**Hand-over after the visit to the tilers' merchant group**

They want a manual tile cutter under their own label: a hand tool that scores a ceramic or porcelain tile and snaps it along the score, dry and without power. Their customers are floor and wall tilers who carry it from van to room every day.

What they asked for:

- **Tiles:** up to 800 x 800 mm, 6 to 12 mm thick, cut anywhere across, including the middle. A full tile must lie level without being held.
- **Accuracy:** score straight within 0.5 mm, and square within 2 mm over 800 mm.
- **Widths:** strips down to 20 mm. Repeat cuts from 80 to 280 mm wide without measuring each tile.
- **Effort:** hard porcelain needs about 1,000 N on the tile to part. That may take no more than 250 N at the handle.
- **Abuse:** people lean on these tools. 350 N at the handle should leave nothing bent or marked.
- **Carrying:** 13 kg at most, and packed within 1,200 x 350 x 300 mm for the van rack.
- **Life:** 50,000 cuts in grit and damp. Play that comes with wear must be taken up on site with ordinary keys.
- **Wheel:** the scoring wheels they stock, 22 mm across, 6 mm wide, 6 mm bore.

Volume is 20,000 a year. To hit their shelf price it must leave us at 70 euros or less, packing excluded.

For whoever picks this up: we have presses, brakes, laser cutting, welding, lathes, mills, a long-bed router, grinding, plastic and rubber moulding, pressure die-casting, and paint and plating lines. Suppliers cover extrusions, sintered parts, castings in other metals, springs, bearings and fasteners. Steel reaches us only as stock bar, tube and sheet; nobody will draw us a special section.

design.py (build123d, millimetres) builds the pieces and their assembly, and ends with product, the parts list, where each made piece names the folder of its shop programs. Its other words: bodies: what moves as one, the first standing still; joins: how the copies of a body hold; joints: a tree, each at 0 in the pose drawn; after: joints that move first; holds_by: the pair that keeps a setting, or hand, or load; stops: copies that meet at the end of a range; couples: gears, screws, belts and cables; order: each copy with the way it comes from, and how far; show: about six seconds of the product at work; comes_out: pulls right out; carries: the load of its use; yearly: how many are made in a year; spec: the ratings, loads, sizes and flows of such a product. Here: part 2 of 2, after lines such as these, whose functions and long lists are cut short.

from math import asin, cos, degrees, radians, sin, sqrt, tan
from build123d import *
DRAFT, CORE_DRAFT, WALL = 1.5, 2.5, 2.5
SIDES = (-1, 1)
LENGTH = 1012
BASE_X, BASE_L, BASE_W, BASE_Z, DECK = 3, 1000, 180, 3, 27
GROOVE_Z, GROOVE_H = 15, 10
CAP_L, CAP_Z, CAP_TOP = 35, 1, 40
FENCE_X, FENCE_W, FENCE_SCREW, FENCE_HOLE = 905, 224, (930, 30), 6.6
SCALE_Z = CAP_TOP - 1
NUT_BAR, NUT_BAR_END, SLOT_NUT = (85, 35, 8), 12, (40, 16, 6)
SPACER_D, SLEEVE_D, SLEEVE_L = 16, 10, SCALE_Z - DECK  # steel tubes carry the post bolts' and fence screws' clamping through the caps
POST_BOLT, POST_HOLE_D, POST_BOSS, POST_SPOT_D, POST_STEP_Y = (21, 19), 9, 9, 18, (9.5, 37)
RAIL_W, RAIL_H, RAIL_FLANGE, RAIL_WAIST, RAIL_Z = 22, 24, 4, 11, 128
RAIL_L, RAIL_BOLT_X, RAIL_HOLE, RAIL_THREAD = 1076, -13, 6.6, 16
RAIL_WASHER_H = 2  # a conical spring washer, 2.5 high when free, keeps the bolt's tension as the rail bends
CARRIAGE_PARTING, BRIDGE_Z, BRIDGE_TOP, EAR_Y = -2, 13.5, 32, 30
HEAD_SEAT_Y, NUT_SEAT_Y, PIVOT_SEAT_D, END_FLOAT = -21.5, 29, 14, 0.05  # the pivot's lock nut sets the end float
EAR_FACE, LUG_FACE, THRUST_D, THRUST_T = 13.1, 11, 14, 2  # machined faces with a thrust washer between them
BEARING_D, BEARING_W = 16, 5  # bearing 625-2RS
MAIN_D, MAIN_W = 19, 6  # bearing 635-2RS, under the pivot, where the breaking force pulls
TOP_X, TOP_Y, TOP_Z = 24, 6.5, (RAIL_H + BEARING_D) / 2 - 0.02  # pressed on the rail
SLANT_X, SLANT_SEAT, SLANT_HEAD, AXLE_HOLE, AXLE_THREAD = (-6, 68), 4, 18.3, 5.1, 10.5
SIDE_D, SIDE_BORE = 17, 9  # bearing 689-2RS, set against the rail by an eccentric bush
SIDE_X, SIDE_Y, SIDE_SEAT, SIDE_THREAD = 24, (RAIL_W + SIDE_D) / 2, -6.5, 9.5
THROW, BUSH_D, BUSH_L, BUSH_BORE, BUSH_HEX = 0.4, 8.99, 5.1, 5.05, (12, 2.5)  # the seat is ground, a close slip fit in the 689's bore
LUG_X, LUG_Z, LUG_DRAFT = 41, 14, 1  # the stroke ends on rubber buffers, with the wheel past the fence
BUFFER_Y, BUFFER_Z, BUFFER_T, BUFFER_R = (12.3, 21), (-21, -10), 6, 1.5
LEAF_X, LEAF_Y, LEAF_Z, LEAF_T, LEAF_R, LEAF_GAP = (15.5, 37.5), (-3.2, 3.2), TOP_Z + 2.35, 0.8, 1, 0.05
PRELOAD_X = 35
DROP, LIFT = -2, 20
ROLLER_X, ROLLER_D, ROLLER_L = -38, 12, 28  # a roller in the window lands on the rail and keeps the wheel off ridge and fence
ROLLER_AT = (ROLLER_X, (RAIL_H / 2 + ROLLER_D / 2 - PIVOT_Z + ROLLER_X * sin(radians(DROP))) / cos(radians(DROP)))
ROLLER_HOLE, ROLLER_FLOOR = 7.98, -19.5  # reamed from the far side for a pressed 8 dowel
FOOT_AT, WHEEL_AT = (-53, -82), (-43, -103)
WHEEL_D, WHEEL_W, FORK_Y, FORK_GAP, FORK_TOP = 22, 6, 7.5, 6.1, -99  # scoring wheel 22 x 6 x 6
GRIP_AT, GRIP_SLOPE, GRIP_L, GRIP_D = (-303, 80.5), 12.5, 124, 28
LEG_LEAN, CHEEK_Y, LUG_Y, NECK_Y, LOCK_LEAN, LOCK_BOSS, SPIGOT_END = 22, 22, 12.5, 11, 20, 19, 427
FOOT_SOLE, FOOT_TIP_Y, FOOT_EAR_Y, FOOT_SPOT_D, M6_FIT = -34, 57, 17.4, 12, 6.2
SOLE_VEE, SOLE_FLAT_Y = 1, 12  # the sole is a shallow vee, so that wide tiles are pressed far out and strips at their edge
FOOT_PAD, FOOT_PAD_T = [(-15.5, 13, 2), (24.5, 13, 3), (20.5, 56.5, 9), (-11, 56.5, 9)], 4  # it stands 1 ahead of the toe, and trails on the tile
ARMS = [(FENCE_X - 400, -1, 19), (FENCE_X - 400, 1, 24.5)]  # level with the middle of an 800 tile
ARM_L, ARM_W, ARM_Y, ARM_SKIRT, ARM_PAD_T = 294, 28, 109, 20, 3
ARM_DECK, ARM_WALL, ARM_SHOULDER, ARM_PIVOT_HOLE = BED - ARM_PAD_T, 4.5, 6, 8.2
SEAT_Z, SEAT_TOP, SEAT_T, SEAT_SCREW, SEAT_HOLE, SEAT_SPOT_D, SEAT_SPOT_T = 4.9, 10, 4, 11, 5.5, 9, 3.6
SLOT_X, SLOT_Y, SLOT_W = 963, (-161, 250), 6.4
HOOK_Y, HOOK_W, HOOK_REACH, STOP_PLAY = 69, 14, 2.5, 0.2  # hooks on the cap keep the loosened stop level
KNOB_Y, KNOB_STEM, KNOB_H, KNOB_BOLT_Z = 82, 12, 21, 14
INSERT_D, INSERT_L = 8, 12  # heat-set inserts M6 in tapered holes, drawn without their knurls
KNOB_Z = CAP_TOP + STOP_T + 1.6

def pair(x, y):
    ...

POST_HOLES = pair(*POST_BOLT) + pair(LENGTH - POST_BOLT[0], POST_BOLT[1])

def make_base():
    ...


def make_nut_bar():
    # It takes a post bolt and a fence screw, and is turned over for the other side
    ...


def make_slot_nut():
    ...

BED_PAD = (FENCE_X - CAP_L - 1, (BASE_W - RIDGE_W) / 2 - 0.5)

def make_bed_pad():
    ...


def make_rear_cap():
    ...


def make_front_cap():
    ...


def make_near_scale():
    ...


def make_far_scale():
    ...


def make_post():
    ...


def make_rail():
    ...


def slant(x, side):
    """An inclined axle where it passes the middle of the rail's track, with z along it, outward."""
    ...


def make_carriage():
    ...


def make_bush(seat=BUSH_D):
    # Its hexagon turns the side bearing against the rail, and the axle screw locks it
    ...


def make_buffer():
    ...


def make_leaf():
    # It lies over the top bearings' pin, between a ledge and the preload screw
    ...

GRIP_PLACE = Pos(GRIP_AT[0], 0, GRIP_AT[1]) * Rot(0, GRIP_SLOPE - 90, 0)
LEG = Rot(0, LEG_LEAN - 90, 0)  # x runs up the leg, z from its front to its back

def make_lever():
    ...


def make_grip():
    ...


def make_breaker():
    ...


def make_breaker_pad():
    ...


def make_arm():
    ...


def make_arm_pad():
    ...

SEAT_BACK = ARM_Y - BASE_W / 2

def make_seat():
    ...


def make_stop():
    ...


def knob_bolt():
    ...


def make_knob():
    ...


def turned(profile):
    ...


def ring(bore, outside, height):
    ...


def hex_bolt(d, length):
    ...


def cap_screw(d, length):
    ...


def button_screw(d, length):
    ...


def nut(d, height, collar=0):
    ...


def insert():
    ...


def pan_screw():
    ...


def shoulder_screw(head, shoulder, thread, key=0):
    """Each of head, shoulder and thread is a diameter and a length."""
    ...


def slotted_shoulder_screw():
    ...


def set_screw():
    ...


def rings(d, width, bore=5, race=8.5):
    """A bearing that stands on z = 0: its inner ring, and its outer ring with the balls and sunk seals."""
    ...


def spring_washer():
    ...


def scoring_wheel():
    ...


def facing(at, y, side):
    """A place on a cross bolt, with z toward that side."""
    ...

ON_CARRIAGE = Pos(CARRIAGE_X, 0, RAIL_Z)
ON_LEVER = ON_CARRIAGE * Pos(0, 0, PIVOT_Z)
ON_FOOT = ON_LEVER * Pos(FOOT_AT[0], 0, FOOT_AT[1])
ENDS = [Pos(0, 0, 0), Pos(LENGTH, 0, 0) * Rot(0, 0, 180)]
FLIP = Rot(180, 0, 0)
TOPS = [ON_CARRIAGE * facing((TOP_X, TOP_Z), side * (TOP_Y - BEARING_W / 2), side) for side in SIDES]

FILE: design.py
MAINS, FRONTS = ([ON_CARRIAGE * slant(x, side) * Pos(0, 0, SLANT_SEAT - 1) * FLIP for side in SIDES] for x in SLANT_X)
SIDE_AXLES = [ON_CARRIAGE * Pos(SIDE_X, side * SIDE_Y, SIDE_SEAT - 1) * FLIP for side in SIDES]

FLANKS = [at * Pos(THROW, 0, BUSH_L - BEARING_W) for at in SIDE_AXLES]
GUIDES = TOPS + FRONTS
BUFFERS = [ON_CARRIAGE * Pos(LUG_X, 0, LUG_Z) * Rot(0, LUG_DRAFT, 0) * Pos(0, y, -LUG_Z) * Location(Plane.YZ) for y in (-sum(BUFFER_Y), 0)]
PADS = [ON_FOOT * Pos(0, side * FOOT_TIP_Y, FOOT_SOLE) * Rot(-side * SOLE_VEE, 0, 0) * Pos(0, -side * FOOT_TIP_Y, -FOOT_PAD_T / 2) * turn
        for side, turn in zip(SIDES, (FLIP, Pos()))]
NUT_BARS = [end * Pos(x, y, DECK - WALL - NUT_BAR[2] / 2) * (FLIP if y < 0 else Pos()) for end in ENDS for x, y in pair(*POST_BOLT)]
SEATS = [Pos(x, side * ARM_Y, 0) * Rot(0, 0, 90 + 90 * side) for x, side, _ in ARMS]
SWUNG = [Pos(x, side * ARM_Y, 0) * Rot(0, 0, -side * angle) for x, side, angle in ARMS]
KNOBS = [Pos(x, y, KNOB_Z) for x, y in pair(SLOT_X, KNOB_Y)]

if __name__ == "__main__":
    post, bed_pad, arm, arm_pad, seat, knob = make_post(), make_bed_pad(), make_arm(), make_arm_pad(), make_seat(), make_knob()
    washer_5, washer_6, washer_8 = ring(5.3, 10, 1), ring(6.4, 12, 1.6), ring(8.4, 16, 1.6)
    (inner_ring, outer_ring), (main_inner_ring, main_outer_ring) = rings(BEARING_D, BEARING_W), rings(MAIN_D, MAIN_W)
    side_inner_ring, side_outer_ring = rings(SIDE_D, BEARING_W, SIDE_BORE, 11.5)
    assembly = Compound(children=[
        Pos(0, 0, 0) * make_base(),  # Base-1
        *[Pos(x, y, BASE_Z) * turned([(0, 0), (10, 0), (8.4, -3), (0, -3)]) for end in (30, LENGTH - 35) for x, y in pair(end, 72)],  # Rubber foot
        *[at * make_nut_bar() for at in NUT_BARS],  # Nut bar
        *[Pos((CAP_L + FENCE_X) / 2, side * (BASE_W - BED_PAD[1]) / 2, DECK) * bed_pad for side in SIDES],  # Bed pad
        Pos(0, 0, 0) * make_rear_cap(),  # Rear cap-1
        Pos(0, 0, 0) * make_front_cap(),  # Front cap-1
        Pos(0, 0, SCALE_Z) * make_near_scale(),  # Near scale-1
        Pos(0, 0, SCALE_Z) * make_far_scale(),  # Far scale-1
        *[Pos(x, y, DECK) * ring(FENCE_HOLE, SLEEVE_D, SLEEVE_L) for x, y in pair(*FENCE_SCREW)],  # Fence sleeve
        *[Pos(x, y, DECK + SLEEVE_L) * pan_screw() for x, y in pair(*FENCE_SCREW)],  # Fence screw
        *[Pos(x, y, DECK) * ring(8.4, SPACER_D, CAP_TOP - DECK) for x, y in POST_HOLES],  # Spacer
        *[end * Pos(0, 0, CAP_TOP) * post for end in ENDS],  # Post
        *[Pos(x, y, CAP_TOP + POST_BOSS) * washer_8 for x, y in POST_HOLES],  # Post washer
        *[Pos(x, y, CAP_TOP + POST_BOSS + 1.6) * hex_bolt(8, 40) for x, y in POST_HOLES],  # Post bolt
        Pos(LENGTH / 2, 0, RAIL_Z) * make_rail(),  # Rail-1
        *[end * Pos(RAIL_BOLT_X, 0, RAIL_Z + RAIL_H / 2) * spring_washer() for end in ENDS],  # Rail washer
        *[end * Pos(RAIL_BOLT_X, 0, RAIL_Z + RAIL_H / 2 + RAIL_WASHER_H) * hex_bolt(6, 40) for end in ENDS],  # Rail bolt
        ON_CARRIAGE * make_carriage(),  # Carriage-1
        *[at * inner_ring for at in GUIDES],  # Inner ring
        *[at * outer_ring for at in GUIDES],  # Outer ring
        *[at * main_inner_ring for at in MAINS],  # Main inner ring
        *[at * main_outer_ring for at in MAINS],  # Main outer ring
        ON_CARRIAGE * facing((TOP_X, TOP_Z), -12, 1) * Solid.make_cylinder(5 / 2, 24),  # Top pin-1
        ON_CARRIAGE * Pos(0, 0, LEAF_Z) * make_leaf(),  # Leaf spring-1
        ON_CARRIAGE * Pos(PRELOAD_X, 0, LEAF_Z + LEAF_T + 12) * button_screw(4, 12),  # Preload screw-1
        ON_CARRIAGE * Pos(PRELOAD_X, 0, BRIDGE_TOP) * nut(4, 2),  # Preload nut-1
        ON_CARRIAGE * Pos(TOP_X, 0, LEAF_Z + LEAF_T + LEAF_GAP + 8) * set_screw(),  # Leaf stop-1
        *[at * Pos(0, 0, -1) * washer_5 for at in MAINS + FRONTS],  # Axle washer
        *[at * Pos(0, 0, MAIN_W) * button_screw(5, 16) for at in MAINS],  # Main axle
        *[at * FLIP * Pos(0, 0, SLANT_HEAD - SLANT_SEAT + 1) * cap_screw(5, 25) for at in FRONTS],  # Front axle
        *[at * Pos(0, 0, BEARING_W) * nut(5, 4.7) for at in FRONTS],  # Front axle nut
        *[at * Pos(0, 0, -1) * washer_5 for at in SIDE_AXLES],  # Side washer
        *[at * side_inner_ring for at in FLANKS],  # Side inner ring
        *[at * side_outer_ring for at in FLANKS],  # Side outer ring
        *[at * Pos(0, 0, BEARING_W + BUSH_HEX[1]) * FLIP * make_bush() for at in FLANKS],  # Eccentric bush
        *[at * Pos(0, 0, BUSH_L + BUSH_HEX[1]) * hex_bolt(5, 16) for at in SIDE_AXLES],  # Side axle
        *[at * make_buffer() for at in BUFFERS],  # Buffer
        ON_LEVER * make_lever(),  # Lever-1
        ON_LEVER * GRIP_PLACE * make_grip(),  # Grip-1
        ON_LEVER * facing((0, 0), HEAD_SEAT_Y, -1) * shoulder_screw((13, 5.5), (8, 50), (6, 11), 4),  # Pivot bolt-1
        *[ON_LEVER * facing((0, 0), side * LUG_FACE, side) * ring(8.1, THRUST_D, THRUST_T) for side in SIDES],  # Thrust washer
        ON_LEVER * facing(ROLLER_AT, ROLLER_FLOOR + 0.5, 1) * Solid.make_cylinder(8 / 2, 40),  # Roller pin-1
        ON_LEVER * facing(ROLLER_AT, -ROLLER_L / 2, 1) * ring(8.1, ROLLER_D, ROLLER_L),  # Stop roller-1
        ON_LEVER * facing((0, 0), NUT_SEAT_Y + END_FLOAT, 1) * washer_6,  # Pivot washer-1
        ON_LEVER * facing((0, 0), NUT_SEAT_Y + END_FLOAT + 1.6, 1) * nut(6, 5.2, 7),  # Pivot nut-1
        ON_LEVER * Rot(0, -LOCK_LEAN, 0) * Pos(0, 0, 8 / 2 + 16) * cap_screw(5, 16),  # Lock screw-1
        ON_LEVER * facing(WHEEL_AT, -WHEEL_W / 2, 1) * ring(6, 10.1, WHEEL_W),  # Wheel hub-1
        ON_LEVER * facing(WHEEL_AT, -WHEEL_W / 2, 1) * scoring_wheel(),  # Scoring wheel-1
        ON_LEVER * facing(WHEEL_AT, -FORK_Y, -1) * button_screw(6, 18),  # Wheel axle-1
        ON_LEVER * facing(WHEEL_AT, FORK_Y, 1) * nut(6, 3),  # Wheel nut-1
        ON_FOOT * make_breaker(),  # Breaker foot-1
        *[at * make_breaker_pad() for at in PADS],  # Breaker pad
        ON_FOOT * facing((0, 0), -FOOT_EAR_Y, -1) * shoulder_screw((10, 4.5), (6, 35), (5, 9.5), 3),  # Breaker bolt-1
        ON_FOOT * facing((0, 0), 35 - FOOT_EAR_Y, 1) * washer_5,  # Breaker washer-1
        ON_FOOT * facing((0, 0), 35 - FOOT_EAR_Y + 1, 1) * nut(5, 4.7, 6.2),  # Breaker nut-1
        *[at * facing((0, GROOVE_Z), SEAT_BACK + WALL, 1) * make_slot_nut() for at in SEATS],  # Slot nut
        *[at * seat for at in SEATS],  # Arm seat
        *[at * facing((side * SEAT_SCREW, GROOVE_Z), SEAT_BACK - SEAT_SPOT_T, -1) * cap_screw(5, 12) for at in SEATS for side in SIDES],  # Seat screw
        *[at * arm for at in SWUNG],  # Support arm
        *[at * Pos(-ARM_L / 2, 0, ARM_DECK) * arm_pad for at in SWUNG],  # Arm pad
        *[at * Pos(0, 0, SEAT_Z - 0.5) * ring(8.4, 16, 0.5) for at in SWUNG],  # Wave washer
        *[at * Pos(0, 0, SEAT_TOP - ARM_SHOULDER) * FLIP * slotted_shoulder_screw() for at in SWUNG],  # Arm screw
        Pos(0, 0, CAP_TOP) * make_stop(),  # Side stop-1
        *[Pos(x, y, CAP_TOP) * insert() for x, y in pair(SLOT_X, KNOB_Y)],  # Knob insert
        *[at * Pos(0, 0, -1.6) * washer_6 for at in KNOBS],  # Knob washer
        *[at * knob for at in KNOBS],  # Knob
        *[at * knob_bolt() for at in KNOBS],  # Knob bolt
    ])


def made(folder, material, finish, **more):
    return {"folder": folder, "material": material, "finish": finish, **more}


def copies(name, *numbers):
    return [f"{name}-{n}" for n in numbers or (1,)]


def ones(*names):
    return [f"{name}-1" for name in names]


def point(place):
    return [round(v, 3) for v in place.position]


def way(place):
    return [round(v, 6) for v in place.z_axis.direction]


def put(names, direction=(0, 0, 1), travel=40):
    return {"put": names, "from": list(direction), "travel": travel}


def hinge(name, on, moves, place, axis=(0, 1, 0), **more):
    return {"name": name, "type": "hinge", "on": on, "moves": moves, "at": point(place), "axis": list(axis), **more}


def bearing(n):
    return [f"Inner ring-{n}", f"Outer ring-{n}"]


def axle_steps(n):
    """One side's main, front and side bearings, each on its washer."""
    main, front, flank = (way(places[n - 1]) for places in (MAINS, FRONTS, FLANKS))
    return [put([f"Axle washer-{n}"], main, 12), put([f"Main inner ring-{n}", f"Main outer ring-{n}"], main, 10), put([f"Main axle-{n}"], main, 20),
            put([f"Axle washer-{n + 2}"], front, 14), put(bearing(n + 2), front, 12), put([f"Front axle-{n}"], [-v for v in front], 30),
            put([f"Front axle nut-{n}"], front, 8), put([f"Side washer-{n}"], flank, 20), put([f"Side inner ring-{n}", f"Side outer ring-{n}"], flank, 20),
            put([f"Eccentric bush-{n}"], flank, 20), put([f"Side axle-{n}"], flank, 20)]

def arm_steps(n, side):
    out = (0, side, 0)
    return [put([f"Arm seat-{n}"], out), put(copies("Seat screw", 2 * n - 1, 2 * n), out, 20), put([f"Support arm-{n}"]),
            put([f"Wave washer-{n}"], BELOW), put([f"Arm screw-{n}"], BELOW), put([f"Arm pad-{n}"])]


def shoulder_bolt(size, shoulder, d, pitch, thread):
    return {"bought": size, "material": "steel", "finish": BRIGHT,
            "threads": [{"male": True, "d": d, "pitch": pitch, "from": [0, 0, -shoulder], "to": [0, 0, -shoulder - thread]}]}


RED, BLACK, RUBBER, BRIGHT = "#c8161e paint", "#232426 plastic", "black rubber", "zinc steel"
BELOW, NEAR, BEYOND, REAR, FRONT = (0, 0, -1), (0, -1, 0), (0, 1, 0), (-1, 0, 0), (1, 0, 0)
ROLLERS = [*zip(copies("Outer ring", 1, 2, 3, 4) + copies("Side outer ring", 1, 2) + copies("Main outer ring", 1, 2), GUIDES + FLANKS + MAINS)]
STROKE, FOOT_SWING, TRAILING = [-631.6, 227.4], [-22.2, 94], 71
STOP_TRAVEL = [KNOB_Y - SLOT_Y[1] - (SLOT_W - 6) / 2, -KNOB_Y - SLOT_Y[0] + (SLOT_W - 6) / 2]
FOLDED = round(degrees(asin((SEAT_BACK - ARM_W / 2) / ARM_L)), 2)
ARM_SWINGS = [[-angle - FOLDED, 180 - angle + FOLDED] for _, _, angle in ARMS]
product = {
    "name": "Manual tile cutter",
    "yearly": 20000,
    "pieces": {
        "Base": made("base", "aluminium 6063-T6", "aluminium"),

        "Nut bar": made("nut_bar", "mild steel S235", BRIGHT),
        "Slot nut": made("slot_nut", "mild steel S235", BRIGHT),
        "Bed pad": made("bed_pad", "rubber EPDM", RUBBER),
        "Rear cap": made("rear_cap", "ABS", BLACK),
        "Front cap": made("front_cap", "ABS", BLACK),
        "Near scale": made("near_scale", "aluminium 5052-H32", "#303236 paint"),
        "Far scale": made("far_scale", "aluminium 5052-H32", "#303236 paint"),
        "Post": made("post", "aluminium A380", RED),
        "Rail": made("rail", "steel C45", "blackened steel"),  # black phosphate and oil
        "Carriage": made("carriage", "aluminium A380", RED),
        "Eccentric bush": made("eccentric_bush", "sintered steel", "blackened steel"),
        "Buffer": made("buffer", "rubber EPDM", RUBBER),
        "Leaf spring": made("leaf_spring", "stainless spring steel 301", "stainless steel", flexible=True),
        "Lever": made("lever", "aluminium A380", RED),
        "Grip": made("grip", "TPE", RUBBER),
        "Breaker foot": made("breaker_foot", "aluminium A380", RED),
        "Breaker pad": made("breaker_pad", "rubber EPDM", RUBBER),
        "Arm seat": made("arm_seat", "aluminium A380", RED),
        "Support arm": made("support_arm", "aluminium A380", RED),
        "Arm pad": made("arm_pad", "rubber EPDM", RUBBER),
        "Side stop": made("side_stop", "structural steel S355", "chrome"),
        "Knob": made("knob", "PA6", BLACK),
        # The wave washers are form A, 0.5 thick and 1.7 high, in a gap of 0.9
        **{name: {"bought": size} for name, size in {
            "Rubber foot": "FOOT 20x3", "Top pin": "ISO2338 5x24", "Roller pin": "ISO2338 8x40", "Wave washer": "DIN137 M8"}.items()},
        **{name: {"bought": f"sealed ball bearing {size}-2RS", "material": "bearing steel", "finish": "steel"} for name, size in {
            "Inner ring": 625, "Outer ring": 625, "Main inner ring": 635, "Main outer ring": 635, "Side inner ring": 689, "Side outer ring": 689}.items()},
        # The main and side axles, front axle nuts, leaf stop, lock screw, rail bolts and arm screws get thread locker
        **{name: {"bought": size, "finish": BRIGHT} for name, size in {
            "Fence screw": "ISO7045 M6x25", "Post washer": "ISO7089 M8", "Post bolt": "ISO4017 M8x40", "Rail bolt": "ISO4017 M6x40",
            "Axle washer": "ISO7089 M5", "Main axle": "ISO7380 M5x16", "Front axle nut": "ISO4032 M5", "Side washer": "ISO7089 M5",
            "Side axle": "ISO4017 M5x16", "Pivot washer": "ISO7089 M6", "Pivot nut": "ISO7040 M6", "Wheel axle": "ISO7380 M6x18",
            "Wheel nut": "ISO4035 M6", "Breaker washer": "ISO7089 M5", "Breaker nut": "ISO7040 M5", "Seat screw": "ISO4762 M5x12",
            "Knob washer": "ISO7089 M6", "Knob bolt": "ISO4017 M6x30"}.items()},
        **{name: {"bought": size, "finish": "blackened steel"} for name, size in {
            "Preload screw": "ISO7380 M4x12", "Preload nut": "ISO4035 M4", "Leaf stop": "ISO4026 M4x8", "Front axle": "ISO4762 M5x25",
            "Lock screw": "ISO4762 M5x16"}.items()},
        "Pivot bolt": shoulder_bolt("socket shoulder screw ISO 7379 8 x 50, M6", 50, 6, 1, 11),
        "Breaker bolt": shoulder_bolt("socket shoulder screw ISO 7379 6 x 35, M5", 35, 5, 0.8, 9.5),
        "Arm screw": shoulder_bolt("slotted shoulder screw DIN 923 M6 x 6", ARM_SHOULDER, 6, 1, 9),
        "Rail washer": {"bought": "conical spring washer NF E 25-511 L, 6 x 18 x 1.4", "material": "spring steel", "finish": BRIGHT},
        "Thrust washer": {"bought": "shim ring DIN 988 8 x 14 x 2", "material": "steel", "finish": "steel"},
        "Stop roller": {"bought": "steel spacer 8.1 x 12 x 28", "material": "steel", "finish": "blackened steel"},
        "Knob insert": {"bought": "brass heat-set insert M6 x 12, for an 8 hole", "material": "brass", "finish": "brass",
                        "threads": [{"male": False, "d": 6, "pitch": 1, "from": [0, 0, 0], "to": [0, 0, -INSERT_L]}]},
        "Spacer": {"bought": "steel spacer 8.4 x 16 x 13", "material": "steel", "finish": BRIGHT},
        "Fence sleeve": {"bought": "knurled steel compression sleeve 6.6 x 10 x 12", "material": "steel", "finish": BRIGHT},
        "Wheel hub": {"bought": "ball-bearing carbide scoring wheel 22 x 6 x 6", "material": "steel", "finish": "steel"},
        "Scoring wheel": {"bought": "ball-bearing carbide scoring wheel 22 x 6 x 6", "material": "tungsten carbide", "finish": "brass", "grams": 12},
    },
    "bodies": {
        "frame": ["Base-1"],
        "carriage": [*ones("Carriage", "Top pin", "Leaf spring", "Preload screw", "Preload nut", "Leaf stop"),
                     *copies("Inner ring", 1, 2, 3, 4), *copies("Axle washer", 1, 2, 3, 4),
                     *[f"{name}-{n}" for n in (1, 2) for name in ("Main inner ring", "Main axle", "Front axle", "Front axle nut", "Side washer",
                                                                  "Side inner ring", "Eccentric bush", "Side axle", "Buffer")]],
        **{f"roller {n}": [copy] for n, (copy, _) in enumerate(ROLLERS, 1)},
        "lever": [*ones("Lever", "Grip", "Pivot bolt", "Pivot washer", "Pivot nut", "Lock screw", "Wheel hub", "Wheel axle", "Wheel nut", "Roller pin"),
                  *copies("Thrust washer", 1, 2)],
        "stop roller": ["Stop roller-1"],
        "wheel": ["Scoring wheel-1"],
        "foot": [*ones("Breaker foot", "Breaker bolt", "Breaker washer", "Breaker nut"), *copies("Breaker pad", 1, 2)],
        **{f"arm {n}": [f"{name}-{n}" for name in ("Support arm", "Arm pad", "Arm screw", "Wave washer")] for n in (1, 2)},
        "stop": ["Side stop-1"],
        **{f"knob {n}": [f"Knob-{n}", f"Knob bolt-{n}"] for n in (1, 2)},
    },
    "joins": [
        *[[copy, "Base-1", "glue"] for copy in copies("Rubber foot", 1, 2, 3, 4) + copies("Bed pad", 1, 2)],
        *[[copy, "Front cap-1", "glue"] for copy in ones("Near scale", "Far scale")],
        *[[copy, "Carriage-1", "glue"] for copy in copies("Buffer", 1, 2)],
        ["Grip-1", "Lever-1", "press"], ["Roller pin-1", "Lever-1", "press"],
        # The top pin grips by its m6 tolerance and the sleeves by their knurls; the inserts are melted in with a hot iron
        *[join for n in (1, 2) for join in (
            [f"Breaker pad-{n}", "Breaker foot-1", "glue"], [f"Arm pad-{n}", f"Support arm-{n}", "glue"], [f"Inner ring-{n}", "Top pin-1", "press"],
            [f"Knob insert-{n}", "Front cap-1", "press"], [f"Fence sleeve-{n}", "Front cap-1", "press"], [f"Knob-{n}", f"Knob bolt-{n}", "overmould"])],
    ],
    "joints": [
        # At the rear the post swings the foot against the fork's spur, and then stops it
        {"name": "stroke", "type": "slide", "on": "frame", "moves": "carriage", "at": point(ON_CARRIAGE), "axis": [1, 0, 0], "range": STROKE,
         "after": {"lift": LIFT, "swing": FOOT_SWING[0]}},
        *[hinge(f"roll {n}", "carriage", f"roller {n}", at, way(at)) for n, (_, at) in enumerate(ROLLERS, 1)],
        hinge("lift", "carriage", "lever", ON_LEVER, range=[DROP, LIFT], after={"swing": TRAILING}, holds_by="hand"),
        hinge("land", "lever", "stop roller", ON_LEVER * facing(ROLLER_AT, 0, 1)),
        hinge("score", "lever", "wheel", ON_LEVER * facing(WHEEL_AT, 0, 1)),
        hinge("swing", "lever", "foot", ON_FOOT, range=FOOT_SWING, after={"lift": LIFT / 2}, holds_by="load"),
        *[hinge(f"spread {n}", "frame", f"arm {n}", at * Pos(0, 0, SEAT_TOP), (0, 0, -side), range=swing, holds_by=[f"Wave washer-{n}", f"Arm seat-{n}"])
          for n, at, (_, side, _), swing in zip((1, 2), SEATS, ARMS, ARM_SWINGS)],
        *[{"name": f"loosen {n}", "type": "screw", "on": "frame", "moves": f"knob {n}", "at": point(at), "axis": [0, 0, 1], "pitch": 1,
           "range": [0, 12 * 360], "comes_out": True} for n, at in enumerate(KNOBS, 1)],
        {"name": "gauge", "type": "slide", "on": "frame", "moves": "stop", "at": [SLOT_X, 0, CAP_TOP], "axis": [0, 1, 0], "range": STOP_TRAVEL,
         "after": {"loosen 1": 180, "loosen 2": 180}, "holds_by": ["Knob washer-1", "Side stop-1"]},
    ],
    "stops": [{"joint": joint, "at": at, "between": between} for joint, at, between in (
        ("stroke", STROKE[0], ["Breaker foot-1", "Post-1"]), ("stroke", STROKE[1], ["Buffer-1", "Post-2"]),
        ("lift", DROP, ["Stop roller-1", "Rail-1"]), ("lift", LIFT, ["Lever-1", "Rail-1"]),
        *[("swing", end, ["Breaker foot-1", "Lever-1"]) for end in FOOT_SWING],
        *[(f"spread {n}", end, [f"Support arm-{n}", "Base-1"]) for n in (1, 2) for end in ARM_SWINGS[n - 1]],
        *[(f"loosen {n}", 0, [f"Knob-{n}", f"Knob washer-{n}"]) for n in (1, 2)],
        ("gauge", STOP_TRAVEL[0], ["Side stop-1", "Knob bolt-2"]), ("gauge", STOP_TRAVEL[1], ["Side stop-1", "Knob bolt-1"]))],
    "couples": [{"follows": f"roll {n}", "drive": "stroke", "between": [copy, "Rail-1"], "friction": True} for n, (copy, _) in enumerate(ROLLERS, 1)],
    "order": [
        {"put": ["Base-1"]},
        put(copies("Rubber foot", 1, 2, 3, 4), BELOW),
        put(copies("Slot nut", 1, 2), REAR, 700),
        put(copies("Nut bar", 1, 2), REAR, 100), put(copies("Nut bar", 3, 4), FRONT, 100),
        put(["Rear cap-1"], REAR),
        {"group": "fence", "steps": [{"put": ["Front cap-1"]}, put(copies("Knob insert", 1, 2)), put(copies("Fence sleeve", 1, 2), BELOW),
                                     put(ones("Near scale", "Far scale"))]},
        put(["@fence"], travel=50),
        put(copies("Fence screw", 1, 2)),
        put(copies("Bed pad", 1, 2)),
        *[put(copies(name, 1, 2, 3, 4) if name != "Post" else copies(name, 1, 2), travel=100) for name in ("Spacer", "Post", "Post washer", "Post bolt")],
        *[step for n, (_, side, _) in enumerate(ARMS, 1) for step in arm_steps(n, side)],
        {"put": ["Side stop-1"], "path": [[-HOOK_REACH - 0.5, 0, 0], [0, 0, 100]]}, put(copies("Knob washer", 1, 2)),
        # Each knob leaves its mould on its bolt
        *[{"group": f"knob {n}", "steps": [{"put": [f"Knob bolt-{n}"]}, put([f"Knob-{n}"])]} for n in (1, 2)],
        put(["@knob 1"]), put(["@knob 2"]),
        {"group": "foot", "steps": [{"put": ["Breaker foot-1"]}, put(copies("Breaker pad", 1, 2), BELOW)]},
        {"group": "lever", "steps": [
            {"put": ["Lever-1"]}, put(["Grip-1"], way(GRIP_PLACE), GRIP_L + 5),
            put(ones("Wheel hub", "Scoring wheel"), BELOW), put(["Wheel axle-1"], NEAR), put(["Wheel nut-1"], BEYOND),
            put(["Stop roller-1"], way(LEG * FLIP), 60), put(["Roller pin-1"], BEYOND, 50),
            put(["@foot"], BELOW, 60), put(["Breaker bolt-1"], NEAR, 60), put(["Breaker washer-1"], BEYOND), put(["Breaker nut-1"], BEYOND)]},
        {"group": "head", "steps": [
            {"put": ["Carriage-1"]}, put(copies("Buffer", 1, 2), FRONT, 8), put(["Leaf spring-1"], BELOW),
            {"group": "top axle", "steps": [{"put": ["Top pin-1"]}, put(bearing(1), NEAR), put(bearing(2), BEYOND)]}, put(["@top axle"], BELOW),
            *axle_steps(1), *axle_steps(2),
            {"group": "preload", "steps": [{"put": ["Preload screw-1"]}, put(["Preload nut-1"], BELOW)]}, put(["@preload"]), put(["Leaf stop-1"]),
            put(["@lever"], REAR, 60), put(["Thrust washer-1"]), put(["Thrust washer-2"]),
            put(["Pivot bolt-1"], NEAR, 70), put(["Pivot washer-1"], BEYOND), put(["Pivot nut-1"], BEYOND),
            put(["Lock screw-1"], way(Rot(0, -LOCK_LEAN, 0))), put(["Rail-1"], REAR, RAIL_L)]},
        put(["@head"], travel=120),
        put(copies("Rail washer", 1, 2)), put(copies("Rail bolt", 1, 2), travel=50),
        # Last, the bushes and the leaf stop are set and locked, and the post bolts tightened with the wheel over the ridge at both ends
    ],
    "show": [
        {"move": {"spread 1": 50, "spread 2": 45, "loosen 1": 180, "loosen 2": 180, "lift": 14, "swing": -14}, "seconds": 0.7},
        {"move": {"gauge": -158, "stroke": -580}, "seconds": 1.3},
        {"move": {"loosen 1": 0, "loosen 2": 0, "lift": 6, "swing": 70}, "seconds": 0.6},
        {"move": {"stroke": 225, "score": 4190}, "seconds": 1.8, "steady": True},  # the tile turns the wheel
        {"move": {"stroke": 120, "lift": 14, "swing": -14}, "seconds": 0.8},
        {"move": {"lift": 1, "swing": -1}, "seconds": 0.8},
    ],
    "carries": [{"on": ["Base-1"], "newtons": 1400}],  # the breaking force, on the ridge
    "spec": {
        "size": [RAIL_L, None, 277],
        "grams": 11200,
        "loads": [{"joint": "lift", "newtons": 250}],
    },
}
